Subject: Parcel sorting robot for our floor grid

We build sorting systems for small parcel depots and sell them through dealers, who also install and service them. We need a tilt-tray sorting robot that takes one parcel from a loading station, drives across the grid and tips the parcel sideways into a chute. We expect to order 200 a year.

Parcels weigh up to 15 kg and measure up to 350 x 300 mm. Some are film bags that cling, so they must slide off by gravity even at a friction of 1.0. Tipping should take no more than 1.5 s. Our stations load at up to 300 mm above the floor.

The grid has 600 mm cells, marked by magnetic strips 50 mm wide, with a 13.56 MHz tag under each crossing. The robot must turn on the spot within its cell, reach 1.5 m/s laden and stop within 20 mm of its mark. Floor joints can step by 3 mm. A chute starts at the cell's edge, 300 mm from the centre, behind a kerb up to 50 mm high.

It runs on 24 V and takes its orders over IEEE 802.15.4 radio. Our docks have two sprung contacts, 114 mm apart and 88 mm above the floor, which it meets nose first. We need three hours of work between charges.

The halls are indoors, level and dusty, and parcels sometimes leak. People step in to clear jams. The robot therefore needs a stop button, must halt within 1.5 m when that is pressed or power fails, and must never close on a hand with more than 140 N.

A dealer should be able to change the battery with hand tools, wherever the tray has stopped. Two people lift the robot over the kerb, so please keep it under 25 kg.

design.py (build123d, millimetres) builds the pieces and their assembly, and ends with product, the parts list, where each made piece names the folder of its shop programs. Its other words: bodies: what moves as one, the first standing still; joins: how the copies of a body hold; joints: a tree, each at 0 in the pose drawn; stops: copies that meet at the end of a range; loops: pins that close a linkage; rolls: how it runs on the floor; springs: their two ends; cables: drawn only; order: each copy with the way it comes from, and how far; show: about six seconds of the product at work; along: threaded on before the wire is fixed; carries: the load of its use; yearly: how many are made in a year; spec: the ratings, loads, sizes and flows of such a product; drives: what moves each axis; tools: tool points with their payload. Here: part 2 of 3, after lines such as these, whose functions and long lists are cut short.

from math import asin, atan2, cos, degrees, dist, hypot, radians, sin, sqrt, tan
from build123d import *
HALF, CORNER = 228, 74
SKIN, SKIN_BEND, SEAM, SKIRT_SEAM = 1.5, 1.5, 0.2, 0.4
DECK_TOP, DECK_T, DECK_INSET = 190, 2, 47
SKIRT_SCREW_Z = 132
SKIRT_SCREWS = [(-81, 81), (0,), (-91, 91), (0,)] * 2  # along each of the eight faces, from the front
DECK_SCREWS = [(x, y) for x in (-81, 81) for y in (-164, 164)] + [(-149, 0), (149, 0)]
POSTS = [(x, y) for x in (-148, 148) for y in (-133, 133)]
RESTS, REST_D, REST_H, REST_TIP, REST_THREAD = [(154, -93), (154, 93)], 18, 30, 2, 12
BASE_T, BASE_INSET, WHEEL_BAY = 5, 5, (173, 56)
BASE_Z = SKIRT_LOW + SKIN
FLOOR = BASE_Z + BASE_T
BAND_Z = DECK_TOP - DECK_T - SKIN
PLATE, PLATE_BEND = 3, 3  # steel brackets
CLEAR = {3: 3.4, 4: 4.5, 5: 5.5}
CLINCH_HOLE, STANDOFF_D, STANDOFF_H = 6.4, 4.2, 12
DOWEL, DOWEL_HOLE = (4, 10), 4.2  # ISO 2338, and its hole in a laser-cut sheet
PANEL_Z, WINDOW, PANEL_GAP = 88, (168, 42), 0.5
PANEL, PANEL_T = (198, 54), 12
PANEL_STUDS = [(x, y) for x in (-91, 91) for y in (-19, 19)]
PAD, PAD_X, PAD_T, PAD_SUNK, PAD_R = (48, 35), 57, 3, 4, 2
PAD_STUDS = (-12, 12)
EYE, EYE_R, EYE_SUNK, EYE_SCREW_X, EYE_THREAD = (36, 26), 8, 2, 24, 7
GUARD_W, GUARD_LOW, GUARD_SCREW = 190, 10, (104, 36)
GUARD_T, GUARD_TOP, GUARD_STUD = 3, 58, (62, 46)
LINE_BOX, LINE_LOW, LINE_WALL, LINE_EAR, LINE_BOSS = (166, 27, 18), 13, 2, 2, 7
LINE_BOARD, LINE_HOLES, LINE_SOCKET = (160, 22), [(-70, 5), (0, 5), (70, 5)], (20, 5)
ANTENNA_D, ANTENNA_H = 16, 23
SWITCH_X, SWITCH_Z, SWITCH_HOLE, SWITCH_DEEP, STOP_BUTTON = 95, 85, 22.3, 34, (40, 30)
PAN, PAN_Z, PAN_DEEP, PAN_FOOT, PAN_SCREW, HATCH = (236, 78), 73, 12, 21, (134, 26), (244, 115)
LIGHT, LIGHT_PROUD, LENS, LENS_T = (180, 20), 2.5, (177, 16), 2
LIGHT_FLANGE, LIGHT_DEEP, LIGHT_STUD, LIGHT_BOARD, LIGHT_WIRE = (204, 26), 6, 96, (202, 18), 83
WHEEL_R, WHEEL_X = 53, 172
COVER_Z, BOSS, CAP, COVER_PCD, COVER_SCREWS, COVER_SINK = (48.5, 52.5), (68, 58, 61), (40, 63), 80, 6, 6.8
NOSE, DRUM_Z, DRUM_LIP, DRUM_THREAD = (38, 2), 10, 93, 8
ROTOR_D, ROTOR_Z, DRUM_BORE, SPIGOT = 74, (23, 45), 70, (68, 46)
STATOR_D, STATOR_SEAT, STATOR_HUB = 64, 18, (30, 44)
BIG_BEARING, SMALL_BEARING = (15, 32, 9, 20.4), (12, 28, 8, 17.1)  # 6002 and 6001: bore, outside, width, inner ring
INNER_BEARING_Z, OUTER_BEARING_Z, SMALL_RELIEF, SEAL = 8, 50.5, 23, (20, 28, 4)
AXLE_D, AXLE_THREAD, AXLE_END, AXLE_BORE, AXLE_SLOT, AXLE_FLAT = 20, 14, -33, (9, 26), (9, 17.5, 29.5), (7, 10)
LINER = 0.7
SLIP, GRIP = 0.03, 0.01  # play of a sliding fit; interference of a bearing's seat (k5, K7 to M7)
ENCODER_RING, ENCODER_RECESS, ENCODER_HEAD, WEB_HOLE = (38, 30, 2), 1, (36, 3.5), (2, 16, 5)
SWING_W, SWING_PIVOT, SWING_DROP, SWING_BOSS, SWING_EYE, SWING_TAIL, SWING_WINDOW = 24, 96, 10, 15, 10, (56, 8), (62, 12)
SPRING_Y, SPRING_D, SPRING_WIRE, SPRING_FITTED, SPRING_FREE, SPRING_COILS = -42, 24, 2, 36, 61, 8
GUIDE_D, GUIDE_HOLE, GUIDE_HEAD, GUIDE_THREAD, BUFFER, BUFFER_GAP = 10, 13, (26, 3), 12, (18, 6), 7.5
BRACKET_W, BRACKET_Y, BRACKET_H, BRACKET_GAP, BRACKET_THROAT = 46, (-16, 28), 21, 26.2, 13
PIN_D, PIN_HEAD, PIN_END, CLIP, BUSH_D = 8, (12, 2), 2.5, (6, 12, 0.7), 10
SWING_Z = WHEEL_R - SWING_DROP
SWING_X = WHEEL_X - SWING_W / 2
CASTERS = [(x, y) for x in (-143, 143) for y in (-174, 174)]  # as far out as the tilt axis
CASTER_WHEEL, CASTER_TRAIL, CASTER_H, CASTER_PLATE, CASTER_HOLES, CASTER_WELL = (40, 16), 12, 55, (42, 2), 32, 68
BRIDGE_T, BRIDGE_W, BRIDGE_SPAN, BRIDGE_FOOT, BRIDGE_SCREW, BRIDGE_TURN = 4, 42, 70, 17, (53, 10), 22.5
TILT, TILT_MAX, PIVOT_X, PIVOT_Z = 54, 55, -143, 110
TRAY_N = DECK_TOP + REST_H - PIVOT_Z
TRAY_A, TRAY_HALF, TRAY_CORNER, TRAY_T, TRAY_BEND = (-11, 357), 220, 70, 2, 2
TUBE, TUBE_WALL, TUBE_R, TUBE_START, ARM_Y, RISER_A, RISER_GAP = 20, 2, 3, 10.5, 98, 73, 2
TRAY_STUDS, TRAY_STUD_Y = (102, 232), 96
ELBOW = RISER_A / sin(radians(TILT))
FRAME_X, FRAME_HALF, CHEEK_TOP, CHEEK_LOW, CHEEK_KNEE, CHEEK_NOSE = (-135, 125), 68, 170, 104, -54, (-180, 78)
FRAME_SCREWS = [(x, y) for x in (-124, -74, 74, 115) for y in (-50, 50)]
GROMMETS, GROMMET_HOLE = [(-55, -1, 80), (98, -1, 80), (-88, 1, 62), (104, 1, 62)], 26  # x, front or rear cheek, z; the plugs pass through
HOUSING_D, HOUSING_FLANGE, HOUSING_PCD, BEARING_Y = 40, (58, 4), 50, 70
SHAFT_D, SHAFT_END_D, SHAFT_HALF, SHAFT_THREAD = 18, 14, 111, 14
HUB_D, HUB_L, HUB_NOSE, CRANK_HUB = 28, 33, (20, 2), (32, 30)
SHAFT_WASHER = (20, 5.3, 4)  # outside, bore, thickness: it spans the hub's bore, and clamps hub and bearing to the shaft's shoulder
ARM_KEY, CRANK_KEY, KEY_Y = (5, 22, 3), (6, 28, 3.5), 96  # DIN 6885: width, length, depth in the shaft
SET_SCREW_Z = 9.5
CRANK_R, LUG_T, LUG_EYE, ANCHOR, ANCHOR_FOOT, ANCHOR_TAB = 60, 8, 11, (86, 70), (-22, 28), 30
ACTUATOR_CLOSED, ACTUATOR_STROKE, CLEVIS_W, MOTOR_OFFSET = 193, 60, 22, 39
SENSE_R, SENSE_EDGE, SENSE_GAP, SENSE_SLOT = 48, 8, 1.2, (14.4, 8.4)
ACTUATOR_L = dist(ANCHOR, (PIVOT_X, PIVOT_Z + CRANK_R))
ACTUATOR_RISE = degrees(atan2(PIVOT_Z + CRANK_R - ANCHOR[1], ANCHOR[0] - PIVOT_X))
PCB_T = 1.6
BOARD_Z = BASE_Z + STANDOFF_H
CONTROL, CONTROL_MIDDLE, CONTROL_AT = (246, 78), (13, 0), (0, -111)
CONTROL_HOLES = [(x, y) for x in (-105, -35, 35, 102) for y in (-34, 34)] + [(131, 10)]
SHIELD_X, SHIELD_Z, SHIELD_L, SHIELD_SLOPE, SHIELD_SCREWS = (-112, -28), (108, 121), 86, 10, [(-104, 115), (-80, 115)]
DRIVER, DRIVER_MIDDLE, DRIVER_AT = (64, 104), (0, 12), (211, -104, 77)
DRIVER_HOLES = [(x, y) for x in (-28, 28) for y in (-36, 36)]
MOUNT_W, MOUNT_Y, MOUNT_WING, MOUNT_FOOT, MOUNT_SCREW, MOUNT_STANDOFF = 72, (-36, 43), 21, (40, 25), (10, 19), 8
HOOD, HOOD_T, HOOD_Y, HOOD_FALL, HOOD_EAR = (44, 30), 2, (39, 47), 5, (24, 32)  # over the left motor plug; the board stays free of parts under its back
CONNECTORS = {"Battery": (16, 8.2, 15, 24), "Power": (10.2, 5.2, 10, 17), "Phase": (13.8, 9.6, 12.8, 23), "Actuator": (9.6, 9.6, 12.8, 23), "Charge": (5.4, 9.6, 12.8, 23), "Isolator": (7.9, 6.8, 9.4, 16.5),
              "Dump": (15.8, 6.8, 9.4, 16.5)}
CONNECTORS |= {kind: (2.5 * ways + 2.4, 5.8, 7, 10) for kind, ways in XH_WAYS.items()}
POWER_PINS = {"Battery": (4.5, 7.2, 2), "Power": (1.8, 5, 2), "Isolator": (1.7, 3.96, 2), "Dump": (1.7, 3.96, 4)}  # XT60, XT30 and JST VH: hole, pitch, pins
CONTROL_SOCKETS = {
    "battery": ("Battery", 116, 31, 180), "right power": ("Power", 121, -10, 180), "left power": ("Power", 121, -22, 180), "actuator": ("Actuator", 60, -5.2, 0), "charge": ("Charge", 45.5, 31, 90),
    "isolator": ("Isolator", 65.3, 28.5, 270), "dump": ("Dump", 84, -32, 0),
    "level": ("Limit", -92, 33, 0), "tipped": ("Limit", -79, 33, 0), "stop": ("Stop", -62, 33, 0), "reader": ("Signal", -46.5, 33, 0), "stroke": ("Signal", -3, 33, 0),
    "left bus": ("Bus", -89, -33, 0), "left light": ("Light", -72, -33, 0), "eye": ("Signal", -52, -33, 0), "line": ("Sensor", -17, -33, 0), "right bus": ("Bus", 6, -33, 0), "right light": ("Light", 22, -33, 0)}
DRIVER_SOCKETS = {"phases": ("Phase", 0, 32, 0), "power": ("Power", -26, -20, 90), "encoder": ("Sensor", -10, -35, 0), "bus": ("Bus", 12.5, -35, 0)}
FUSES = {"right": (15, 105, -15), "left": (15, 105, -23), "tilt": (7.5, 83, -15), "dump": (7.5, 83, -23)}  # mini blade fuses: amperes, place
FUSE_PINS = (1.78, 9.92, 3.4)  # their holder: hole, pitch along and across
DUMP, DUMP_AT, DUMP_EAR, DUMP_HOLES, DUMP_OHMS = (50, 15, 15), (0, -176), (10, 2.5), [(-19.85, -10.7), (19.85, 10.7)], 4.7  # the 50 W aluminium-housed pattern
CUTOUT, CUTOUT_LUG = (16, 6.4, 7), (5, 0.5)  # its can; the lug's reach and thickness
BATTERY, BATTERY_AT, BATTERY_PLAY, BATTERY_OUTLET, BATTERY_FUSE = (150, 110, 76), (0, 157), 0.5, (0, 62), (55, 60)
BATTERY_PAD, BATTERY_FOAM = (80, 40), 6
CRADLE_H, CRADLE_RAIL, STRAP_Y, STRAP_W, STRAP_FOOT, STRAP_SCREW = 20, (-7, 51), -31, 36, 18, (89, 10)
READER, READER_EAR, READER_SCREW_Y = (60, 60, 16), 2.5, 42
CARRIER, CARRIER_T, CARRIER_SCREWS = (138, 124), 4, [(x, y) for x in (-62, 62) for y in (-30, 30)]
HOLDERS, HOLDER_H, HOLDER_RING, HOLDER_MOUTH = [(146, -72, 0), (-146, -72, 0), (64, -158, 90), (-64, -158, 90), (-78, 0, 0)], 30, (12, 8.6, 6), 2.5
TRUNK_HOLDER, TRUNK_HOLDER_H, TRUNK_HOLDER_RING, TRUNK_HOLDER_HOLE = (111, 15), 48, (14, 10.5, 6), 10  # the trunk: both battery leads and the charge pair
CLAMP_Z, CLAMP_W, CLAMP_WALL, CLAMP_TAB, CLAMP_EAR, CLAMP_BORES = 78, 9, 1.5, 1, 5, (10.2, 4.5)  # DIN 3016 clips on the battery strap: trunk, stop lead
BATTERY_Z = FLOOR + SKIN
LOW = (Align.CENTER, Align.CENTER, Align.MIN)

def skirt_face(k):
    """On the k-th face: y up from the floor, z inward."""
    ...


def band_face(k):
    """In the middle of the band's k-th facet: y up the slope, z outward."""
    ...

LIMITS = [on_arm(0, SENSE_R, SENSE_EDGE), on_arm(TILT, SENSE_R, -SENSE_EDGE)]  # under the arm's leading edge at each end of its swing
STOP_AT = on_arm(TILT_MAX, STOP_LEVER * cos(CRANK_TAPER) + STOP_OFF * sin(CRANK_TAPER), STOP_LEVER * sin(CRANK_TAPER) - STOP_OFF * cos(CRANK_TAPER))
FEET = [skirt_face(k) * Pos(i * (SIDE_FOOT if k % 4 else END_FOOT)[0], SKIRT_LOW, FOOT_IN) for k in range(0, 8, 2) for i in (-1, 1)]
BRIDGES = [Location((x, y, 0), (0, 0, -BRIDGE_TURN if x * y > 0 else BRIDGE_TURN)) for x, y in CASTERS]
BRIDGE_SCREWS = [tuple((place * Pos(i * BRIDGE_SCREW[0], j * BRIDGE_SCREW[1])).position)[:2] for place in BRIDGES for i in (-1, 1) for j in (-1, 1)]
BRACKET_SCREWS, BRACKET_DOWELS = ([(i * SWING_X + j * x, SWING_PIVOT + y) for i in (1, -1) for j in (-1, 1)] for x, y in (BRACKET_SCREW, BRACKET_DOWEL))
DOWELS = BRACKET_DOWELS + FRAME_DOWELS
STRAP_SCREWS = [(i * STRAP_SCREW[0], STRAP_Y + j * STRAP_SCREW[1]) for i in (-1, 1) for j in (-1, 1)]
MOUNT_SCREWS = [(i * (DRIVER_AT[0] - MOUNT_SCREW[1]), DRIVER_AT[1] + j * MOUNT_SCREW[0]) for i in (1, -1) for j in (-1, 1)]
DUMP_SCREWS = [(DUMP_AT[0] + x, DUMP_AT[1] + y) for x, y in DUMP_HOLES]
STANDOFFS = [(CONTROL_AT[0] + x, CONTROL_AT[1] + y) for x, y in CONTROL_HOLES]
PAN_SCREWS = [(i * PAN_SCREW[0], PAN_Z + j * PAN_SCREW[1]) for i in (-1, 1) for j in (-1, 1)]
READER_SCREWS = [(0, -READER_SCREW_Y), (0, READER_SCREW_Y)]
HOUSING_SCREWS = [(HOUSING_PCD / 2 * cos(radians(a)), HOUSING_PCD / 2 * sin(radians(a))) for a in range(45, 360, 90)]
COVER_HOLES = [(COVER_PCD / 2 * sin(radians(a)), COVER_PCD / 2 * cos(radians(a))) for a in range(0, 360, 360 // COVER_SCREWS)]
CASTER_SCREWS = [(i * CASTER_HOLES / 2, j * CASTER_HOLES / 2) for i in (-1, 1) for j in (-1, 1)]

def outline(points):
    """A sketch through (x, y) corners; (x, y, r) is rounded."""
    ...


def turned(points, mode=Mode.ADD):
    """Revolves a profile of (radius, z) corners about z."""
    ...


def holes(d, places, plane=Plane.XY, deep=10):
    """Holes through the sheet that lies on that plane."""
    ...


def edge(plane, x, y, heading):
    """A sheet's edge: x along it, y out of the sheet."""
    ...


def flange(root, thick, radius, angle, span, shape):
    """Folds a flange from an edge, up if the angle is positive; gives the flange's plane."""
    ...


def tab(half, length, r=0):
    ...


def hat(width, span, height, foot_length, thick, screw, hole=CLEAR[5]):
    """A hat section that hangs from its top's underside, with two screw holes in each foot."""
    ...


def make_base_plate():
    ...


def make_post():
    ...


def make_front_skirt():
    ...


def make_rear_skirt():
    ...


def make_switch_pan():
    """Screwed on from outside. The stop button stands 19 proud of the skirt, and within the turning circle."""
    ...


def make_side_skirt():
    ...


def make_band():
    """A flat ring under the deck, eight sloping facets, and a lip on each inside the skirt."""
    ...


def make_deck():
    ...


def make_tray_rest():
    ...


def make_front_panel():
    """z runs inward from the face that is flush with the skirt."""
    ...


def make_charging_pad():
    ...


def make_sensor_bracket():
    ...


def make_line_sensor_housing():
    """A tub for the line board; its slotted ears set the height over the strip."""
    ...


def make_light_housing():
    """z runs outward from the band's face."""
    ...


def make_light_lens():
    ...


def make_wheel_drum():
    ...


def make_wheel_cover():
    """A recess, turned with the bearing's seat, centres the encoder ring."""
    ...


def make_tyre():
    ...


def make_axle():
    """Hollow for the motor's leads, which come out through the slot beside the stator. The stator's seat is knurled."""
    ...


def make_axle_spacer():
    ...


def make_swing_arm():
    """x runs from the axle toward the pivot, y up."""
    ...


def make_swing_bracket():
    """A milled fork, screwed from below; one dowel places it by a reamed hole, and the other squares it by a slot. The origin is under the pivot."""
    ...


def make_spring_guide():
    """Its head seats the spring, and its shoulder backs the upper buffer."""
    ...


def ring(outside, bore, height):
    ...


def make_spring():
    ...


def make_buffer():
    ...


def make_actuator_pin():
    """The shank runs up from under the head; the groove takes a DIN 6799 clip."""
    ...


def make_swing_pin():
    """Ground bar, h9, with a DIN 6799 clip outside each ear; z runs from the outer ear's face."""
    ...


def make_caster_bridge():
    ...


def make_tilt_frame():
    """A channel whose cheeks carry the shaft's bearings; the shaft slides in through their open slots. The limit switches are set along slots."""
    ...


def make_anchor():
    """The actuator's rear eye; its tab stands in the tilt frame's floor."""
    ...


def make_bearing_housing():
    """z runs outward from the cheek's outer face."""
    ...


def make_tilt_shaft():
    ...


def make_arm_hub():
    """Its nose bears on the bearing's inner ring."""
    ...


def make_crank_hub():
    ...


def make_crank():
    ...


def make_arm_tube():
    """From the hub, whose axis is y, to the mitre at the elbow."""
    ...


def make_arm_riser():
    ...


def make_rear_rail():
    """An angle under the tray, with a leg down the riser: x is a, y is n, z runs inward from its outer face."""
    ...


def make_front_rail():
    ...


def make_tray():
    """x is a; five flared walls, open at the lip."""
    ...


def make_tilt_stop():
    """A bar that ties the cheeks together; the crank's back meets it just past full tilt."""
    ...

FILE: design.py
# Battery and boards

def make_battery_cradle():
    """The pack slides in between two rails, up to the front wall; the wings lie under the strap's feet."""
    flat, front, wall = BATTERY[0] / 2 + BATTERY_PLAY - SKIN_BEND, SKIN_BEND - BATTERY[1] / 2, CRADLE_H - SKIN - SKIN_BEND
    wing, (start, end) = STRAP_SCREW[0] + 8, CRADLE_RAIL
    with BuildPart() as part:
        right = [(flat, front), (flat, STRAP_Y - STRAP_W / 2), (wing, STRAP_Y - STRAP_W / 2, 4), (wing, STRAP_Y + STRAP_W / 2, 4), (flat, STRAP_Y + STRAP_W / 2), (flat, end)]
        extrude(outline(right + [(-p[0], *p[1:]) for p in right[::-1]]), SKIN)
        holes(CLEAR[5], STRAP_SCREWS)
        flange(edge(Plane.XY, 0, front, 180), SKIN, SKIN_BEND, 90, (-flat, flat), tab(flat, wall, 6))
        for side in (-1, 1):
            flange(edge(Plane.XY, side * flat, (start + end) / 2, -90 * side), SKIN, SKIN_BEND, 90, ((start - end) / 2, (end - start) / 2), tab((end - start) / 2, wall, 6))
    return part.part


def make_battery_strap():
    """A flush stud in each leg takes a lead clamp."""
    span, height = BATTERY[0] + 2 * BATTERY_PLAY, BATTERY[2] + BATTERY_PLAY
    with BuildPart() as part:
        hat(STRAP_W, span, height, STRAP_FOOT, SKIN, STRAP_SCREW)
        holes(4, [(0, CLAMP_Z - BATTERY_Z - height)], Plane.YZ.offset(-span / 2 - SKIN), span + 2 * SKIN)
    return part.part


def make_battery_pad():
    """Drawn free; the hatch squeezes it by a third against the pack."""
    with BuildPart() as part:
        with BuildSketch():
            RectangleRounded(*BATTERY_PAD, 5)
        extrude(amount=BATTERY_FOAM)
    return part.part


def make_reader_carrier():
    """A plastic plate under the base, which closes the well and holds the RFID reader in its middle."""
    with BuildPart() as part:
        with BuildSketch():
            RectangleRounded(*CARRIER, 8)
        extrude(amount=CARRIER_T)
        holes(CLEAR[4], CARRIER_SCREWS + READER_SCREWS)
    return part.part


def make_driver_bracket():
    """Holds a driver board upright and facing inward; its wings keep off what tyre and caster throw. y is up."""
    flat, root, (low, top) = MOUNT_W / 2 - SKIN_BEND, FLOOR + SKIN + SKIN_BEND - DRIVER_AT[2], MOUNT_Y
    with BuildPart() as part:
        extrude(outline([(-flat, root), (flat, root), (flat, top), (-flat, top)]), SKIN)
        holes(STANDOFF_D, DRIVER_HOLES)
        for side in (-1, 1):
            flange(edge(Plane.XY, side * flat, (low + top) / 2, -90 * side), SKIN, SKIN_BEND, 90, ((low - top) / 2, (top - low) / 2), tab((top - low) / 2, MOUNT_WING, 4))
        sole = flange(edge(Plane.XY, 0, root, 180), SKIN, SKIN_BEND, 90, (-MOUNT_FOOT[0] / 2, MOUNT_FOOT[0] / 2), tab(MOUNT_FOOT[0] / 2, MOUNT_FOOT[1], 4))
        holes(CLINCH_HOLE, [(j * MOUNT_SCREW[0], MOUNT_SCREW[1] - SKIN - SKIN_BEND) for j in (-1, 1)], sole, SKIN)
    return part.part


def make_plug_hood():
    """A roof over the left motor plug, held by the driver board's upper screws; y is up, and z runs inward from the board."""
    (low, top), (inner, outer) = HOOD_Y, HOOD_EAR
    with BuildPart() as part:
        right = [(inner, low), (inner, 32, 2), (outer, 32, 2), (outer, top, 2)]
        extrude(outline(right + [(-p[0], *p[1:]) for p in right[::-1]]), HOOD_T)
        extrude(Plane.YZ.offset(-HOOD[0] / 2) * outline([(top, 0), (top - HOOD_FALL, HOOD[1]), (top - HOOD_FALL - HOOD_T, HOOD[1]), (top - HOOD_T, 0)]), HOOD[0])
        holes(CLEAR[3], [(x, y) for x, y in DRIVER_HOLES if y > 0], deep=HOOD_T)
    return part.part


def make_drip_shield():
    """A roof under the deck's front slot, which sheds ahead of the control board; y is up, and z runs forward from the cheek."""
    half, middle, (root, top) = (SHIELD_X[1] - SHIELD_X[0]) / 2, sum(SHIELD_X) / 2, SHIELD_Z
    with BuildPart() as part:
        extrude(Pos(middle, root) * tab(half, top - root, 4), SKIN)
        holes(CLEAR[4], SHIELD_SCREWS)
        flange(edge(Plane.XY, middle, root, 180), SKIN, SKIN_BEND, 90 - SHIELD_SLOPE, (-half, half), tab(half, SHIELD_L, 6))
    return part.part


def board(size, places, connectors=(), middle=(0, 0), fuses=()):
    with BuildPart() as part:
        with BuildSketch():
            with Locations(middle):
                RectangleRounded(*size, 2)
        extrude(amount=PCB_T)
        holes(3.2, places)
        for kind, x, y, turn in (c for c in connectors if c[0] in POWER_PINS):
            d, pitch, pins = POWER_PINS[kind]
            holes(d, [((k - (pins - 1) / 2) * pitch, 0) for k in range(pins)], edge(Plane.XY, x, y, turn))
        for _, x, y in fuses:
            holes(FUSE_PINS[0], [(x + i * FUSE_PINS[1] / 2, y + j * FUSE_PINS[2] / 2) for i in (-1, 1) for j in (-1, 1)])
    return part.part


def make_control_board():
    return board(CONTROL, CONTROL_HOLES, CONTROL_SOCKETS.values(), CONTROL_MIDDLE, FUSES.values())


def make_driver_board():
    return board(DRIVER, DRIVER_HOLES, DRIVER_SOCKETS.values(), DRIVER_MIDDLE)


def make_line_board():
    return board(LINE_BOARD, LINE_HOLES)


def make_light_board():
    return board(LIGHT_BOARD, [(-LIGHT_STUD, 0), (LIGHT_STUD, 0)])


# Bought units

def make_stator():
    """Eighteen wound teeth on a carrier, with the terminal block on its inboard side and a hole in its web for the encoder's lead."""
    r = STATOR_D / 2
    with BuildPart() as part:
        turned([(STATOR_SEAT / 2 - 0.015, STATOR_HUB[0]), (13, STATOR_HUB[0]), (13, 33), (19.5, 33), (19.5, ROTOR_Z[0]), (21, ROTOR_Z[0]), (21, ROTOR_Z[0] - 3.5, 2), (r - 2, ROTOR_Z[0] - 3.5, 2), (r - 2, ROTOR_Z[0]), (r, ROTOR_Z[0]),
                (r, ROTOR_Z[1]), (r - 2, ROTOR_Z[1]), (r - 2, ROTOR_Z[1] + 3.5, 2), (21, ROTOR_Z[1] + 3.5, 2), (21, ROTOR_Z[1]), (19.5, ROTOR_Z[1]), (19.5, 38), (13, 38), (13, STATOR_HUB[1]), (STATOR_SEAT / 2 - 0.015, STATOR_HUB[1])])
        with PolarLocations(r - 4, 18):
            Box(12, 1.5, 60, align=LOW, mode=Mode.SUBTRACT)
        with Locations((-6, 17.5, 20)):
            Box(10, 5, 14, align=LOW)
        holes(WEB_HOLE[2], [WEB_HOLE[:2]], Plane.XY.offset(STATOR_HUB[0]))
    return part.part


def make_rotor():
    """A steel ring with twenty magnets."""
    with BuildPart() as part:
        with BuildSketch(Plane.XY.offset(ROTOR_Z[0])):
            Circle(ROTOR_D / 2 - 0.025)
            Circle(STATOR_D / 2 + 0.5, mode=Mode.SUBTRACT)
            with PolarLocations(STATOR_D / 2 + 1, 20):
                Rectangle(3, 1.5, mode=Mode.SUBTRACT)
        extrude(amount=ROTOR_Z[1] - ROTOR_Z[0])
    return part.part


def make_flanged_bush():
    with BuildPart() as part:
        turned([(PIN_D / 2, 1), (7.5, 1), (7.5, 0), (BUSH_D / 2, 0), (BUSH_D / 2, -8.5), (PIN_D / 2, -8.5)])
    return part.part


def make_caster_plate():
    with BuildPart() as part:
        with BuildSketch(Plane.XY.offset(CASTER_H)):
            RectangleRounded(CASTER_PLATE[0], CASTER_PLATE[0], 4)
        extrude(amount=-CASTER_PLATE[1])
        holes(CLEAR[4], CASTER_SCREWS, Plane.XY.offset(CASTER_H - CASTER_PLATE[1]))
        turned([(0, 53), (15, 53), (15, 48.1), (4, 48.1), (4, 44.9), (6, 44.9), (6, 43), (0, 43)])
    return part.part


def make_caster_fork():
    r, half = CASTER_WHEEL[0] / 2, CASTER_WHEEL[1] / 2 + 0.5
    with BuildPart() as part:
        turned([(4.05, 48), (16, 48, 1), (16, 45), (4.05, 45)])
        for x in (-half - 2, half):
            extrude(Plane.YZ.offset(x) * outline([(-11, 46), (11, 46), (CASTER_TRAIL + 7, r - 6, 5), (CASTER_TRAIL - 4, r - 6, 5)]), 2)
        with Locations((0, CASTER_TRAIL, r)):
            Cylinder(2.5, 2 * half + 6, rotation=(0, 90, 0))
    return part.part


def make_caster_wheel():
    r, half = CASTER_WHEEL[0] / 2, CASTER_WHEEL[1] / 2
    with BuildPart() as part:
        turned([(2.55, -half - 0.4), (6, -half - 0.4), (6, 2 - half), (14, 2 - half), (14, -half), (r, -half, 3), (r, half, 3), (14, half), (14, half - 2), (6, half - 2), (6, half + 0.4), (2.55, half + 0.4)])
    return part.part


def clevis(root):
    """A fork about the pin at the origin, which grows from its body at z = root."""
    tip = -CLEVIS_W / 2 * root / abs(root)
    turned([(0, root), (CLEVIS_W / 2, root), (CLEVIS_W / 2, tip, 3), (0, tip)])
    Box(CLEVIS_W, LUG_T + 0.4, 2 * abs(root) - 3, mode=Mode.SUBTRACT)
    Cylinder(PIN_D / 2, CLEVIS_W, rotation=(90, 0, 0), mode=Mode.SUBTRACT)


def make_actuator_case():
    """Rear clevis, gearbox, motor and screw tube; z runs along the rod from the rear pin."""
    with BuildPart() as part:
        clevis(15)
        with BuildSketch(Plane.XY.offset(15)):
            with Locations((0, -MOTOR_OFFSET / 2)):
                SlotOverall(MOTOR_OFFSET + 42, 42, rotation=90)
        extrude(amount=30)
        turned([(0, 45), (16, 45), (16, ACTUATOR_CLOSED - 34), (17, ACTUATOR_CLOSED - 34), (17, ACTUATOR_CLOSED - 24, 2), (10.05, ACTUATOR_CLOSED - 24), (10.05, 60), (0, 60)])
        with Locations((0, -MOTOR_OFFSET, 45)):
            Cylinder(20, 88, align=LOW)
        fillet(edges().filter_by(GeomType.CIRCLE).filter_by_position(Axis.Z, 132, 134), 4)
        with Locations(Location((20, -MOTOR_OFFSET / 2, 30), (0, 90, 0))):
            Cylinder(7, 7, align=LOW)
    return part.part


def make_actuator_rod():
    with BuildPart() as part:
        clevis(-24)
        turned([(0, -24), (10, -24), (10, 62 - ACTUATOR_CLOSED), (0, 62 - ACTUATOR_CLOSED)])
    return part.part


def make_battery():
    """The outlet is in its right side, and the fuse's cap faces the hatch."""
    length, width, deep, _ = CONNECTORS["Battery"]
    with BuildPart() as part:
        Box(*BATTERY, align=LOW)
        fillet(edges(), 4)
        extrude(Plane.YZ.offset(BATTERY[0] / 2) * Pos(*BATTERY_OUTLET) * keyed(length, width), 2 - deep, mode=Mode.SUBTRACT)
        with BuildSketch(Plane.XZ.offset(-BATTERY[1] / 2)):
            with Locations(BATTERY_FUSE):
                RectangleRounded(24, 12, 3)
        extrude(amount=-2)
    return part.part


def make_brake_resistor():
    length, width, height = DUMP
    with BuildPart() as part:
        Box(*DUMP, align=LOW)
        chamfer(edges().filter_by(Axis.X).group_by(Axis.Z)[-1], 3)
        with BuildSketch():
            with Locations(*[(x, y * 0.85) for x, y in DUMP_HOLES]):
                RectangleRounded(DUMP_EAR[0], 11, 1)
        extrude(amount=DUMP_EAR[1])
        holes(3.2, DUMP_HOLES)
        with Locations((0, 0, height / 2)):
            Cylinder(1.5, length + 20, rotation=(0, 90, 0))
    return part.part


def make_thermal_cutout():
    """Its lug lies under the brake resistor's front screw, and its can against the resistor's side."""
    with BuildPart() as part:
        with BuildSketch():
            Circle(CUTOUT[1] / 2)
            Rectangle(CUTOUT_LUG[0], CUTOUT[1], align=(Align.MIN, Align.CENTER))
        extrude(amount=CUTOUT_LUG[1])
        with Locations((CUTOUT_LUG[0] + CUTOUT[0] / 2, 0, 0)):
            Box(*CUTOUT, align=LOW)
        fillet(edges().filter_by(Axis.X).group_by(Axis.Z)[-1], 1.5)
        holes(3.2, [(0, 0)])
    return part.part


def make_rfid_reader():
    with BuildPart() as part:
        with BuildSketch():
            RectangleRounded(*READER[:2], 5)
        extrude(amount=READER[2])
        with BuildSketch():
            SlotCenterToCenter(2 * READER_SCREW_Y, 14, rotation=90)
        extrude(amount=READER_EAR)
        holes(CLEAR[4], READER_SCREWS)
    return part.part


def make_obstacle_sensor():
    """Emitter and receiver lenses either side of a light baffle; z as in the front panel."""
    with BuildPart() as part:
        with BuildSketch(Plane.XY.offset(EYE_SUNK)):
            RectangleRounded(EYE[0] - 0.6, EYE[1] - 0.6, EYE_R)
        extrude(amount=PANEL_T + 8 - EYE_SUNK)
        with BuildSketch(Plane.XY.offset(PANEL_T)):
            SlotCenterToCenter(2 * EYE_SCREW_X, 10)
        extrude(amount=2)
        holes(CLEAR[3], [(-EYE_SCREW_X, 0), (EYE_SCREW_X, 0)], Plane.XY.offset(PANEL_T))
        holes(13, [(-9, 0), (9, 0)], Plane.XY.offset(EYE_SUNK), 1.5)
        with Locations((0, 0, 0.5)):
            Box(2, EYE[1] - 2, EYE_SUNK, align=LOW)
    return part.part


def make_antenna():
    r = ANTENNA_D / 2
    with BuildPart() as part:
        turned([(0, -12), (6, -12), (6, 0), (r, 0), (r, ANTENNA_H, 5), (0, ANTENNA_H)])
    return part.part


def make_stop_button():
    """z runs inward from the pan's floor; the lead plugs into its back."""
    r, high = STOP_BUTTON[0] / 2, STOP_BUTTON[1]
    length, width, deep, _ = CONNECTORS["Stop"]
    with BuildPart() as part:
        turned([(0, -high), (r, -high, 6), (r, 11 - high), (9, 14 - high), (9, -7), (14, -7, 1), (14, 0), (11, 0), (11, 14), (10, 14), (10, SWITCH_DEEP), (0, SWITCH_DEEP)])
        extrude(Plane.XY.offset(SWITCH_DEEP) * keyed(length, width), 2 - deep, mode=Mode.SUBTRACT)
    return part.part


def make_main_switch():
    with BuildPart() as part:
        turned([(0, -8), (14, -8, 1.5), (14, 0), (11, 0), (11, 14), (10, 14), (10, SWITCH_DEEP), (0, SWITCH_DEEP)])
        with BuildSketch(Plane.XY.offset(-8)):
            SlotOverall(24, 7, rotation=90)
        extrude(amount=-11)
    return part.part


def make_limit_switch():
    with BuildPart() as part:
        turned([(0, 0), (3.4, 0), (4, 0.6), (4, 32), (2.5, 32), (2.5, 35), (0, 35)])
    return part.part


def make_grommet():
    r = GROMMET_HOLE / 2
    with BuildPart() as part:
        turned([(r - 3, -2), (r + 2, -2, 1), (r + 2, 0), (r, 0), (r, PLATE), (r + 0.8, PLATE), (r - 0.5, PLATE + 2), (r - 3, PLATE + 2)])
    return part.part


def make_lead_grommet():
    """Lines the axle's slot."""
    width, length = AXLE_SLOT[0] - 0.05, AXLE_SLOT[2] - AXLE_SLOT[1] - 0.05
    with BuildPart() as part:
        with BuildSketch(Plane.XZ.offset(-AXLE_BORE[0] / 2)):
            with Locations((0, (AXLE_SLOT[1] + AXLE_SLOT[2]) / 2)):
                SlotOverall(length, width, rotation=90)
                SlotOverall(length - 2 * LINER, width - 2 * LINER, rotation=90, mode=Mode.SUBTRACT)
        extrude(amount=(AXLE_BORE[0] - AXLE_D) / 2)
    return part.part


def make_lead_bush():
    r = (AXLE_BORE[0] - 0.05) / 2
    with BuildPart() as part:
        turned([(r - LINER, -2, 1), (r + 2, -2, 0.5), (r + 2, 0), (r, 0), (r, 10), (r - LINER, 10)])
    return part.part


def cable_holder(height, outside, bore, width):
    """An open clip on a post; the cables snap in from above and run along y."""
    with BuildPart() as part:
        turned([(0, -BASE_T), (2, -BASE_T), (2, 0), (4, 0), (4, 3), (2.5, 4.5), (2.5, height), (0, height)])
        with Locations(Location((0, 0, height), (90, 0, 0))):
            Cylinder(outside / 2, width)
            Cylinder(bore / 2, width, mode=Mode.SUBTRACT)
            Box(HOLDER_MOUTH, outside, width, align=(Align.CENTER, Align.MIN, Align.CENTER), mode=Mode.SUBTRACT)
    return part.part


def lead_clamp(bore):
    """A rubber-lined P-clip, drawn shut round its leads by the nut; the origin is under its hole, and the leads run along y."""
    r = bore / 2 + CLAMP_WALL
    with BuildPart() as part:
        with BuildSketch(Plane.XZ):
            add(outline([(-CLAMP_EAR, 0), (CLAMP_EAR + r, 0), (CLAMP_EAR + r, CLAMP_TAB), (-CLAMP_EAR, CLAMP_TAB)]))
            with Locations((CLAMP_EAR + r, r)):
                Circle(r)
                Circle(bore / 2, mode=Mode.SUBTRACT)
        extrude(amount=CLAMP_W / 2, both=True)
        holes(4.3, [(0, 0)], deep=CLAMP_TAB)
    return part.part


def make_ring_terminal():
    with BuildPart() as part:
        with BuildSketch():
            Circle(4.5)
            Rectangle(4, 14, align=(Align.CENTER, Align.MAX))
        extrude(amount=0.8)
        holes(4.3, [(0, 0)])
        with Locations(Location((0, -12, 2.5), (90, 0, 0))):
            Cylinder(2.5, 8)
    return part.part


def make_socket(kind):
    """A shrouded header; one corner is filled as its key."""
    length, width, height, _ = CONNECTORS[kind]
    with BuildPart() as part:
        Box(length, width, height, align=LOW)
        extrude(Plane.XY.offset(2) * keyed(length, width), height, mode=Mode.SUBTRACT)
    return part.part


def keyed(length, width):
    x, y = length / 2 - 0.7, width / 2 - 0.7
    return outline([(-x, -y), (x, -y), (x, y - 1.2), (x - 1.2, y), (-x, y)])


def make_plug(kind):
    length, width, height, mated = CONNECTORS[kind]
    with BuildPart() as part:
        extrude(Plane.XY.offset(2) * keyed(length + SLIP, width + SLIP), height - 2)
        with Locations((0, 0, height)):
            Box(length, width, mated - height, align=LOW)
    return part.part


# Standard parts

def hex_socket(flats, top, deep):
    with BuildSketch(Plane.XY.offset(top)) as socket:
        RegularPolygon(flats / 2, 6, major_radius=False)
    extrude(socket.sketch, -deep, mode=Mode.SUBTRACT)


def button_screw(d, length):
    head, high, key = {3: (5.7, 1.65, 2), 4: (7.6, 2.2, 2.5), 5: (9.5, 2.75, 3)}[d]
    with BuildPart() as part:
        turned([(0, -length), (0.38 * d, -length), (d / 2, 0.12 * d - length), (d / 2, 0), (head / 2, 0), (head / 2, 0.15 * high), (0.42 * head, 0.55 * high), (0.22 * head, high), (0, high)])
        hex_socket(key, high, 0.6 * high)
    return part.part


def sunk_screw(length):
    with BuildPart() as part:
        turned([(0, -length), (1.2, -length), (1.5, 0.3 - length), (1.5, -1.86), (3.36, 0), (0, 0)])
        hex_socket(2, 0, 1.2)
    return part.part


def tapping_screw(length):
    with BuildPart() as part:
        turned([(0, -length), (0.3, -length), (1.45, 2.3 - length), (1.45, 0), (2.75, 0), (2.75, 1.4), (1.8, 2.4), (0, 2.4)])
    return part.part


def set_screw(length):
    with BuildPart() as part:
        turned([(0, -length), (1.9, -length), (2.5, 0.6 - length), (2.5, 0), (0, 0)])
        hex_socket(2.5, 0, 2.3)
    return part.part


def stud(d, length):
    with BuildPart() as part:
        turned([(0, 0), (d / 2, 0), (d / 2, length - 0.12 * d), (0.38 * d, length), (0, length)])
    return part.part


def nut(d, flats, high, collar=0):
    with BuildPart() as part:
        with BuildSketch():
            RegularPolygon(flats / 2, 6, major_radius=False)
        extrude(amount=high)
        if collar:
            Cylinder(0.47 * flats, collar, align=LOW)
        Hole(d / 2)
    return part.part


def dowel():
    r, length = DOWEL[0] / 2, DOWEL[1]
    with BuildPart() as part:
        turned([(0, 0), (r - 0.4, 0), (r, 0.4), (r, length - 0.4), (r - 0.4, length), (0, length)])
    return part.part


def clinch_nut():
    with BuildPart() as part:
        turned([(2.5, -0.9), (CLINCH_HOLE / 2, -0.9), (CLINCH_HOLE / 2, 0), (4.35, 0), (4.35, 2), (2.5, 2)])
    return part.part


def e_clip():
    with BuildPart() as part:
        with BuildSketch():
            Circle(CLIP[1] / 2)
            Circle(CLIP[0] / 2, mode=Mode.SUBTRACT)
            Rectangle(CLIP[1], 5.2, align=(Align.MIN, Align.CENTER), mode=Mode.SUBTRACT)
        extrude(amount=CLIP[2])
    return part.part


def parallel_key(key):
    """Lies along z and stands out along x from its seat."""
    with BuildPart() as part:
        with BuildSketch(Plane.YZ):
            SlotOverall(key[1], key[0], rotation=90)
        extrude(amount=key[0])
    return part.part


def inner_ring(bearing):
    return ring(bearing[3], bearing[0], bearing[2])


def outer_ring(bearing):
    return ring(bearing[1], bearing[3] + 0.6, bearing[2])


# Places
SIDES = (1, -1)
FLIP = Rot(180, 0, 0)
FRONT, REAR = skirt_face(0), skirt_face(4)
PANEL_AT, PAN_AT = FRONT * Pos(0, PANEL_Z, 0), REAR * Pos(0, PAN_Z, PAN_DEEP - SKIN)
BUTTON_AT, SWITCH_AT = (PAN_AT * Pos(x, SWITCH_Z - PAN_Z, 0) for x in (-SWITCH_X, SWITCH_X))
BUTTON_PLUG_AT = BUTTON_AT * Pos(0, 0, SWITCH_DEEP - CONNECTORS["Stop"][2])
PACK_PLUG_AT = Pos(*BATTERY_AT, BATTERY_Z) * Plane.YZ.offset(BATTERY[0] / 2 - CONNECTORS["Battery"][2]).location * Pos(*BATTERY_OUTLET)
MOUNTS = [Plane((i * DRIVER_AT[0], *DRIVER_AT[1:]), (0, -i, 0), (-i, 0, 0)).location for i in SIDES]  # z inward
SHIELD_AT = Plane.XZ.offset(FRAME_HALF).location
CUTOUT_AT = Pos(*DUMP_SCREWS[0], FLOOR + DUMP_EAR[1])
HOLDERS_AT = [Location((x, y, FLOOR), (0, 0, turn)) for x, y, turn in HOLDERS]
CLAMPS = [Plane((BATTERY_AT[0] + i * (BATTERY[0] / 2 + BATTERY_PLAY + SKIN), BATTERY_AT[1] + STRAP_Y, CLAMP_Z), (0, 1, 0), (i, 0, 0)).location for i in SIDES]  # z outward
LIGHTS = [band_face(2) * Rot(0, 0, 180), band_face(6)]
LINE_AT = Pos(0, SKIN + GUARD_T + LINE_BOX[1] / 2 - HALF, LINE_LOW)
LINE_BOARD_AT = LINE_AT * Pos(0, 0, LINE_WALL + LINE_BOSS)
AXLES = [Plane((i * WHEEL_X, 0, WHEEL_R), (0, i, 0), (i, 0, 0)).location for i in SIDES]
SWINGS = [Plane((i * SWING_X, 0, WHEEL_R), (0, 1, 0), (1, 0, 0)).location for i in SIDES]
SWING_PINS = [Plane((i * (SWING_X + BRACKET_W / 2), SWING_PIVOT, SWING_Z), (0, 0, -1), (-i, 0, 0)).location for i in SIDES]
SHAFT_ENDS = [Plane((PIVOT_X, 0, PIVOT_Z), (1, 0, 0), (0, j, 0)).location for j in (-1, 1)]  # z outward to the front, and to the rear
TRAY_FRAME = Location((PIVOT_X, 0, PIVOT_Z), (0, -TILT, 0))
TRAY_STUDS_AT = [TRAY_FRAME * Pos(a, j * TRAY_STUD_Y, TRAY_N) for a in TRAY_STUDS for j in (-1, 1)]
ACTUATOR_AT = Location((ANCHOR[0], 0, ANCHOR[1]), (0, ACTUATOR_RISE - 90, 0))
ACTUATOR_PINS = [ACTUATOR_AT * Location((0, CLEVIS_W / 2, z), (90, 0, 0)) for z in (0, ACTUATOR_L)]
SKIRT_FIXINGS = [skirt_face(k) * Pos(x, SKIRT_SCREW_Z, 0) for k in range(8) for x in SKIRT_SCREWS[k]]
PAD_STUDS_AT = [PANEL_AT * Pos(i * PAD_X + i * x, 0, 0) for x in PAD_STUDS for i in SIDES]
LIMITS_AT = [Location((x, 0, z), (-90, 0, 0)) for x, z in LIMITS]  # z toward the rear
SOCKETS = {name: (kind, Location((CONTROL_AT[0] + x, CONTROL_AT[1] + y, BOARD_Z + PCB_T), (0, 0, turn)), "Control board-1") for name, (kind, x, y, turn) in CONTROL_SOCKETS.items()}
SOCKETS |= {f"{side} driver {name}": (kind, place * Location((x, y, MOUNT_STANDOFF + PCB_T), (0, 0, turn)), f"Driver board-{k + 1}")
            for k, (side, place) in enumerate(zip(("right", "left"), MOUNTS)) for name, (kind, x, y, turn) in DRIVER_SOCKETS.items()}
SOCKETS["line board"] = ("Sensor", LINE_BOARD_AT * Pos(*LINE_SOCKET, PCB_T), "Line board-1")


def sockets(kind):
    return [place for its, place, _ in SOCKETS.values() if its == kind]


if __name__ == "__main__":
    m5x6, m5x8, m5x10, m5x12, m5x16 = (button_screw(5, length) for length in (6, 8, 10, 12, 16))
    m4x14, m3x8, m4_washer = button_screw(4, 14), button_screw(3, 8), ring(9, 4.3, 0.8)
    m3_nut, m4_nut = nut(3, 5.5, 2.4, 4), nut(4, 7, 3.2, 5)
    side_skirt, post, rest, pad, bridge = make_side_skirt(), make_post(), make_tray_rest(), make_charging_pad(), make_caster_bridge()
    drum, cover, tyre, axle, stator, rotor = make_wheel_drum(), make_wheel_cover(), make_tyre(), make_axle(), make_stator(), make_rotor()
    caster_plate, caster_fork, caster_wheel, clinch, cover_screw = make_caster_plate(), make_caster_fork(), make_caster_wheel(), clinch_nut(), sunk_screw(10)
    standoff = ring(STANDOFF_D, 3, STANDOFF_H)
    socket, plug = {kind: make_socket(kind) for kind in CONNECTORS}, {kind: make_plug(kind) for kind in CONNECTORS}
    assembly = Compound(children=[
        Pos(0, 0, BASE_Z) * make_base_plate(),  # Base plate-1
        *[Pos(x, y, BASE_Z) * standoff for x, y in STANDOFFS],  # Standoff
        *[Pos(x, y, BASE_Z) * dowel() for x, y in DOWELS],  # Dowel
        *[Pos(x, y, FLOOR) * post for x, y in POSTS],  # Post
        *[Pos(x, y, BASE_Z) * FLIP * m5x16 for x, y in POSTS],  # Post screw
        FRONT * make_front_skirt(),  # Front skirt-1
        REAR * make_rear_skirt(),  # Rear skirt-1
        *[skirt_face(k) * side_skirt for k in (2, 6)],  # Side skirt
        *[place * FLIP * m5x6 for place in SKIRT_FIXINGS],  # Skirt screw
        *[place * Rot(90, 0, 0) * m5x8 for place in FEET],  # Foot screw
        Pos(0, 0, BAND_Z) * make_band(),  # Band-1
        *[place * Pos(0, 0, 2 * SKIN) * clinch for place in SKIRT_FIXINGS],  # Skirt nut
        *[Pos(x, y, BAND_Z) * FLIP * clinch for x, y in DECK_SCREWS],  # Deck nut

        *[Pos(x, y, BAND_Z + SKIN) * m5x12 for x, y in POSTS],  # Band screw
        Pos(0, 0, DECK_TOP - DECK_T) * make_deck(),  # Deck-1
        *[Pos(x, y, DECK_TOP) * m5x6 for x, y in DECK_SCREWS],  # Deck screw
        *[Pos(x, y, DECK_TOP) * rest for x, y in RESTS],  # Tray rest
        *[Pos(x, y, DECK_TOP - DECK_T) * FLIP * m5x12 for x, y in RESTS],  # Rest screw
        *[place * make_light_housing() for place in LIGHTS],  # Light housing
        *[place * Pos(0, 0, LIGHT_PROUD - LENS_T) * make_light_lens() for place in LIGHTS],  # Light lens
        *[place * Pos(0, 0, -LIGHT_DEEP - PCB_T) * make_light_board() for place in LIGHTS],  # Light board
        *[place * Pos(i * LIGHT_STUD, 0, 0) * FLIP * stud(3, 15) for place in LIGHTS for i in SIDES],  # Light stud
        *[place * Pos(i * LIGHT_STUD, 0, -LIGHT_DEEP - PCB_T) * FLIP * m3_nut for place in LIGHTS for i in SIDES],  # Light nut
        band_face(0) * make_antenna(),  # Antenna-1
        band_face(0) * Pos(0, 0, -SKIN) * FLIP * nut(12, 18, 6),  # Antenna nut-1
        PANEL_AT * make_front_panel(),  # Front panel-1
        *[PANEL_AT * Pos(x, y, 0) * stud(3, 18) for x, y in PANEL_STUDS],  # Panel stud
        *[PANEL_AT * Pos(x, y, PANEL_T) * m3_nut for x, y in PANEL_STUDS],  # Panel nut
        *[PANEL_AT * Pos(i * PAD_X, 0, PAD_SUNK) * pad for i in SIDES],  # Charging pad
        *[place * Pos(0, 0, PAD_SUNK) * stud(4, 20) for place in PAD_STUDS_AT],  # Pad stud
        *[place * Pos(0, 0, PANEL_T) * nut(4, 7, 3.2) for place in PAD_STUDS_AT],  # Pad nut
        *[place * Location((0, 0, PANEL_T + 3.2), (0, 0, 180)) * make_ring_terminal() for place in PAD_STUDS_AT[:2]],  # Ring terminal
        *[place * Pos(0, 0, PANEL_T + 3.2 + 0.8 * (k < 2)) * m4_nut for k, place in enumerate(PAD_STUDS_AT)],  # Pad lock nut
        PANEL_AT * make_obstacle_sensor(),  # Obstacle sensor-1
        *[PANEL_AT * Pos(i * EYE_SCREW_X, 0, PANEL_T + 2) * m3x8 for i in SIDES],  # Sensor screw
        FRONT * Pos(0, 0, SKIN) * make_sensor_bracket(),  # Sensor bracket-1
        *[FRONT * Pos(i * GUARD_SCREW[0], GUARD_SCREW[1], 0) * FLIP * m5x8 for i in SIDES],  # Bracket screw
        *[FRONT * Pos(i * GUARD_SCREW[0], GUARD_SCREW[1], SKIN + GUARD_T) * clinch for i in SIDES],  # Bracket nut
        *[FRONT * Pos(i * GUARD_STUD[0], GUARD_STUD[1], SKIN) * stud(4, 12) for i in SIDES],  # Line stud
        *[FRONT * Pos(i * GUARD_STUD[0], GUARD_STUD[1], SKIN + GUARD_T + LINE_EAR) * m4_washer for i in SIDES],  # Line washer
        *[FRONT * Pos(i * GUARD_STUD[0], GUARD_STUD[1], SKIN + GUARD_T + LINE_EAR + 0.8) * m4_nut for i in SIDES],  # Line nut
        LINE_AT * make_line_sensor_housing(),  # Line sensor housing-1
        LINE_BOARD_AT * make_line_board(),  # Line board-1
        *[LINE_BOARD_AT * Pos(x, y, PCB_T) * tapping_screw(9.5) for x, y in LINE_HOLES],  # Line screw
        PAN_AT * make_switch_pan(),  # Switch pan-1
        *[REAR * Pos(x, y, -SKIN) * FLIP * m5x6 for x, y in PAN_SCREWS],  # Pan screw
        *[REAR * Pos(x, y, SKIN) * clinch for x, y in PAN_SCREWS],  # Pan nut
        BUTTON_AT * make_stop_button(),  # Stop button-1
        BUTTON_PLUG_AT * plug["Stop"],  # Button plug-1
        SWITCH_AT * make_main_switch(),  # Main switch-1
        *[place * Pos(0, 0, SKIN) * nut(22, 27, 5) for place in (BUTTON_AT, SWITCH_AT)],  # Switch nut
        *[place * Pos(0, 0, CASTER_H) * bridge for place in BRIDGES],  # Caster bridge
        *[Pos(x, y, FLOOR + BRIDGE_T) * m5x10 for x, y in BRIDGE_SCREWS],  # Bridge screw
        *[place * caster_plate for place in BRIDGES],  # Caster plate
        *[Pos(x, y, 0) * caster_fork for x, y in CASTERS],  # Caster fork
        *[Location((x, y + CASTER_TRAIL, CASTER_WHEEL[0] / 2), (0, 90, 0)) * caster_wheel for x, y in CASTERS],  # Caster wheel
        *[place * Pos(x, y, CASTER_H - CASTER_PLATE[1]) * FLIP * button_screw(4, 6) for place in BRIDGES for x, y in CASTER_SCREWS],  # Caster screw
        *[Pos(i * SWING_X, SWING_PIVOT, FLOOR) * make_swing_bracket() for i in SIDES],  # Swing bracket
        *[Pos(x, y, BASE_Z) * FLIP * m5x16 for x, y in BRACKET_SCREWS],  # Swing screw
        *[place * make_swing_arm() for place in SWINGS],  # Swing arm
        *[place * Location((SWING_PIVOT, -SWING_DROP, i * SWING_W / 2), (90 - 90 * i, 0, 0)) * make_flanged_bush() for place in SWINGS for i in SIDES],  # Swing bush
        *[place * make_swing_pin() for place in SWING_PINS],  # Swing pin
        *[place * Pos(0, 0, z) * e_clip() for place in SWING_PINS for z in (-0.1 - CLIP[2], BRACKET_W + 0.1)],  # Swing clip
        *[Pos(i * SWING_X, SPRING_Y, FLOOR) * make_spring_guide() for i in SIDES],  # Spring guide
        *[Pos(i * SWING_X, SPRING_Y, WHEEL_R) * make_spring() for i in SIDES],  # Spring
        *[Pos(i * SWING_X, SPRING_Y, z) * make_buffer() for z in (FLOOR, WHEEL_R + BUFFER_GAP) for i in SIDES],  # Buffer
        *[Pos(i * SWING_X, SPRING_Y, BASE_Z) * FLIP * m5x12 for i in SIDES],  # Guide screw
        *[place * axle for place in AXLES],  # Axle
        *[place * Pos(0, 0, -SWING_W) * FLIP * nut(AXLE_THREAD, 21, 7) for place in AXLES],  # Axle nut
        *[place * Location((0, AXLE_FLAT[0] + 8, -SWING_W / 2), (-90, 0, 0)) * set_screw(8) for place in AXLES],  # Axle set screw
        *[place * make_axle_spacer() for place in AXLES],  # Axle spacer
        *[place * make_lead_grommet() for place in AXLES],  # Lead grommet
        *[place * Pos(0, 0, AXLE_END) * make_lead_bush() for place in AXLES],  # Lead bush
        *[place * stator for place in AXLES],  # Stator
        *[place * rotor for place in AXLES],  # Rotor
        *[place * Pos(0, 0, STATOR_HUB[1]) * ring(ENCODER_HEAD[0], STATOR_SEAT + 0.05, ENCODER_HEAD[1]) for place in AXLES],  # Encoder head
        *[place * Pos(0, 0, OUTER_BEARING_Z - ENCODER_RING[2]) * ring(*ENCODER_RING) for place in AXLES],  # Encoder ring
        *[place * Pos(0, 0, INNER_BEARING_Z) * inner_ring(BIG_BEARING) for place in AXLES],  # Drum bearing inner
        *[place * Pos(0, 0, INNER_BEARING_Z) * outer_ring(BIG_BEARING) for place in AXLES],  # Drum bearing outer
        *[place * Pos(0, 0, OUTER_BEARING_Z) * inner_ring(SMALL_BEARING) for place in AXLES],  # Cover bearing inner
        *[place * Pos(0, 0, OUTER_BEARING_Z) * outer_ring(SMALL_BEARING) for place in AXLES],  # Cover bearing outer
        *[place * Pos(0, 0, NOSE[1]) * ring(SEAL[1], SEAL[0], SEAL[2]) for place in AXLES],  # Shaft seal
        *[place * drum for place in AXLES],  # Wheel drum
        *[place * cover for place in AXLES],  # Wheel cover
        *[place * tyre for place in AXLES],  # Tyre
        *[place * Pos(x, y, COVER_Z[1] - 0.04) * cover_screw for place in AXLES for x, y in COVER_HOLES],  # Cover screw
        Pos(0, 0, FLOOR) * make_tilt_frame(),  # Tilt frame-1
        *[Pos(x, y, FLOOR + PLATE) * m5x8 for x, y in FRAME_SCREWS],  # Frame screw
        Location((ANCHOR[0], LUG_T / 2, ANCHOR[1]), (90, 0, 0)) * make_anchor(),  # Anchor-1
        *[place * Pos(0, 0, (CLEVIS_W - LUG_T) / 2) * ring(BUSH_D, PIN_D, LUG_T) for place in ACTUATOR_PINS],  # Eye bush
        *[Location((x, j * FRAME_HALF, z), (90 * j, 0, 0)) * make_grommet() for x, j, z in GROMMETS],  # Grommet
        *[place * Pos(0, 0, FRAME_HALF) * make_bearing_housing() for place in SHAFT_ENDS],  # Bearing housing
        *[place * Pos(x, y, FRAME_HALF + HOUSING_FLANGE[1]) * m4x14 for place in SHAFT_ENDS for x, y in HOUSING_SCREWS],  # Housing screw
        *[place * Pos(x, y, FRAME_HALF - PLATE) * FLIP * m4_nut for place in SHAFT_ENDS for x, y in HOUSING_SCREWS],  # Housing nut
        *[place * Pos(0, 0, BEARING_Y) * inner_ring(BIG_BEARING) for place in SHAFT_ENDS],  # Tilt bearing inner
        *[place * Pos(0, 0, BEARING_Y) * outer_ring(BIG_BEARING) for place in SHAFT_ENDS],  # Tilt bearing outer
        SHAFT_ENDS[0] * make_tilt_shaft(),  # Tilt shaft-1
        SHAFT_ENDS[0] * Pos(SHAFT_D / 2 - CRANK_KEY[2], 0, 0) * parallel_key(CRANK_KEY),  # Crank key-1
        SHAFT_ENDS[0] * make_crank_hub(),  # Crank hub-1
        SHAFT_ENDS[0] * Location((0, -(SHAFT_D - SLIP) / 2 - 6, SET_SCREW_Z), (90, 0, 0)) * set_screw(6),  # Crank set screw-1
        SHAFT_ENDS[0] * Pos(0, 0, -LUG_T / 2) * make_crank(),  # Crank-1
        *[place * Pos(SHAFT_END_D / 2 - ARM_KEY[2], 0, KEY_Y) * parallel_key(ARM_KEY) for place in SHAFT_ENDS],  # Arm key
        *[place * Pos(0, 0, BEARING_Y + BIG_BEARING[2]) * make_arm_hub() for place in SHAFT_ENDS],  # Arm hub
        *[place * Pos(0, 0, BEARING_Y + BIG_BEARING[2] + HUB_L) * ring(*SHAFT_WASHER) for place in SHAFT_ENDS],  # Shaft washer
        *[place * Pos(0, 0, BEARING_Y + BIG_BEARING[2] + HUB_L + SHAFT_WASHER[2]) * m5x12 for place in SHAFT_ENDS],  # Shaft screw
        *[Pos(PIVOT_X, j * ARM_Y, PIVOT_Z) * make_arm_tube() for j in (-1, 1)],  # Arm tube
        *[Location((PIVOT_X, j * ARM_Y, PIVOT_Z + ELBOW), (0, -TILT, 0)) * make_arm_riser() for j in (-1, 1)],  # Arm riser
        TRAY_FRAME * Location((0, -ARM_Y - TUBE / 2 - PLATE, 0), (90, 0, 0)) * make_front_rail(),  # Front rail-1
        TRAY_FRAME * Location((0, ARM_Y + TUBE / 2 + PLATE, 0), (90, 0, 0)) * make_rear_rail(),  # Rear rail-1
        TRAY_FRAME * Pos(0, 0, TRAY_N) * make_tray(),  # Tray-1
        *[place * Pos(0, 0, TRAY_T) * FLIP * stud(4, 12) for place in TRAY_STUDS_AT],  # Tray stud
        *[place * Pos(0, 0, -PLATE) * FLIP * m4_washer for place in TRAY_STUDS_AT],  # Tray washer
        *[place * Pos(0, 0, -PLATE - 0.8) * FLIP * m4_nut for place in TRAY_STUDS_AT],  # Tray nut
        Location((STOP_AT[0], FRAME_HALF - PLATE, STOP_AT[1]), (90, 0, 0)) * make_tilt_stop(),  # Tilt stop-1
        *[Location((STOP_AT[0], j * FRAME_HALF, STOP_AT[1]), (-90 * j, 0, 0)) * m5x12 for j in (-1, 1)],  # Stop screw
        *[place * Pos(0, 0, TUBE / 2 + SENSE_GAP - ARM_Y) * make_limit_switch() for place in LIMITS_AT],  # Limit switch
        *[place * Pos(0, 0, y) * nut(8, 13, 4) for y in (PLATE - FRAME_HALF, -FRAME_HALF - 4) for place in LIMITS_AT],  # Limit nut
        ACTUATOR_AT * make_actuator_case(),  # Actuator case-1
        ACTUATOR_AT * Pos(0, 0, ACTUATOR_L) * make_actuator_rod(),  # Actuator rod-1
        *[place * make_actuator_pin() for place in ACTUATOR_PINS],  # Actuator pin
        *[place * Pos(0, 0, CLEVIS_W + 0.2) * e_clip() for place in ACTUATOR_PINS],  # Actuator clip
        Pos(0, 0, BASE_Z - CARRIER_T) * make_reader_carrier(),  # Reader carrier-1
        *[Pos(x, y, BASE_Z - CARRIER_T) * FLIP * button_screw(4, 8) for x, y in CARRIER_SCREWS],  # Carrier screw
        Pos(0, 0, BASE_Z) * make_rfid_reader(),  # RFID reader-1
        *[Pos(x, y, BASE_Z - CARRIER_T) * FLIP * m4x14 for x, y in READER_SCREWS],  # Reader screw
        *[Pos(x, y, BASE_Z + READER_EAR) * m4_nut for x, y in READER_SCREWS],  # Reader nut
        Pos(*BATTERY_AT, FLOOR) * make_battery_cradle(),  # Battery cradle-1
        PAN_AT * Pos(0, 0, SKIN) * make_battery_pad(),  # Battery pad-1
        Pos(*BATTERY_AT, BATTERY_Z) * make_battery(),  # Battery-1
        PACK_PLUG_AT * plug["Battery"],  # Pack plug-1
        Pos(*BATTERY_AT, BATTERY_Z + BATTERY[2] + BATTERY_PLAY) * Pos(0, STRAP_Y, 0) * make_battery_strap(),  # Battery strap-1
        *[Pos(*BATTERY_AT, FLOOR + 2 * SKIN) * Pos(x, y, 0) * m5x8 for x, y in STRAP_SCREWS],  # Strap screw
        *[place * Pos(0, 0, -SKIN) * stud(4, 12) for place in CLAMPS],  # Clamp stud
        CLAMPS[0] * lead_clamp(CLAMP_BORES[0]),  # Trunk clamp-1
        CLAMPS[1] * lead_clamp(CLAMP_BORES[1]),  # Stop lead clamp-1
        *[place * Pos(0, 0, CLAMP_TAB) * m4_nut for place in CLAMPS],  # Clamp nut
        Pos(*CONTROL_AT, BOARD_Z) * make_control_board(),  # Control board-1
        *[Pos(x, y, BOARD_Z + PCB_T) * m3x8 for x, y in STANDOFFS],  # Board screw
        SHIELD_AT * make_drip_shield(),  # Drip shield-1
        *[SHIELD_AT * Pos(x, y, SKIN) * button_screw(4, 6) for x, y in SHIELD_SCREWS],  # Shield screw
        Pos(*DUMP_AT, FLOOR) * make_brake_resistor(),  # Brake resistor-1
        CUTOUT_AT * make_thermal_cutout(),  # Thermal cut-out-1
        *[Pos(x, y, FLOOR + DUMP_EAR[1] + lug) * m3x8 for (x, y), lug in zip(DUMP_SCREWS, (CUTOUT_LUG[1], 0))],  # Resistor screw
        *[place * make_driver_bracket() for place in MOUNTS],  # Driver bracket
        *[place * Pos(x, y, 0) * ring(STANDOFF_D, 3, MOUNT_STANDOFF) for place in MOUNTS for x, y in DRIVER_HOLES],  # Driver standoff
        *[Pos(x, y, FLOOR + SKIN) * clinch for x, y in MOUNT_SCREWS],  # Mount nut
        *[Pos(x, y, BASE_Z) * FLIP * m5x10 for x, y in MOUNT_SCREWS],  # Mount screw
        *[place * Pos(0, 0, MOUNT_STANDOFF) * make_driver_board() for place in MOUNTS],  # Driver board
        MOUNTS[1] * Pos(0, 0, MOUNT_STANDOFF + PCB_T) * make_plug_hood(),  # Plug hood-1
        *[place * Pos(x, y, MOUNT_STANDOFF + PCB_T + (HOOD_T if k == 1 and y > 0 else 0)) * m3x8 for k, place in enumerate(MOUNTS) for x, y in DRIVER_HOLES],  # Driver screw
        *[place * cable_holder(HOLDER_H, *HOLDER_RING) for place in HOLDERS_AT],  # Cable holder
        Pos(*TRUNK_HOLDER, FLOOR) * cable_holder(TRUNK_HOLDER_H, *TRUNK_HOLDER_RING),  # Trunk holder-1
        *[place * socket["Battery"] for place in sockets("Battery")],  # Battery socket
        *[place * plug["Battery"] for place in sockets("Battery")],  # Battery plug
        *[place * socket["Power"] for place in sockets("Power")],  # Power socket
        *[place * plug["Power"] for place in sockets("Power")],  # Power plug
        *[place * socket["Phase"] for place in sockets("Phase")],  # Phase socket
        *[place * plug["Phase"] for place in sockets("Phase")],  # Phase plug
        *[place * socket["Signal"] for place in sockets("Signal")],  # Signal socket
        *[place * plug["Signal"] for place in sockets("Signal")],  # Signal plug
        *[place * socket["Sensor"] for place in sockets("Sensor")],  # Sensor socket
        *[place * plug["Sensor"] for place in sockets("Sensor")],  # Sensor plug
        *[place * socket["Actuator"] for place in sockets("Actuator")],  # Actuator socket
        *[place * plug["Actuator"] for place in sockets("Actuator")],  # Actuator plug
        *[place * socket["Charge"] for place in sockets("Charge")],  # Charge socket
        *[place * plug["Charge"] for place in sockets("Charge")],  # Charge plug
        *[place * socket["Isolator"] for place in sockets("Isolator")],  # Isolator socket
        *[place * plug["Isolator"] for place in sockets("Isolator")],  # Isolator plug
        *[place * socket["Dump"] for place in sockets("Dump")],  # Dump socket
        *[place * plug["Dump"] for place in sockets("Dump")],  # Dump plug
        *[place * socket["Light"] for place in sockets("Light")],  # Light socket
        *[place * plug["Light"] for place in sockets("Light")],  # Light plug
        *[place * socket["Limit"] for place in sockets("Limit")],  # Limit socket
        *[place * plug["Limit"] for place in sockets("Limit")],  # Limit plug
        *[place * socket["Stop"] for place in sockets("Stop")],  # Stop socket
        *[place * plug["Stop"] for place in sockets("Stop")],  # Stop plug
        *[place * socket["Bus"] for place in sockets("Bus")],  # Bus socket
        *[place * plug["Bus"] for place in sockets("Bus")],  # Bus plug
    ])


GREY, YELLOW, STEEL_GREY, WHEEL_GREY = "#525e5a paint", "#f9a80f paint", "#76837f paint", "#5c6963 paint"
SHEET_AL, BAR_AL, STEEL, BRIGHT_STEEL = "aluminium 5052-H32", "aluminium 6061-T6", "mild steel S235", "free-cutting steel 11SMnPb30"
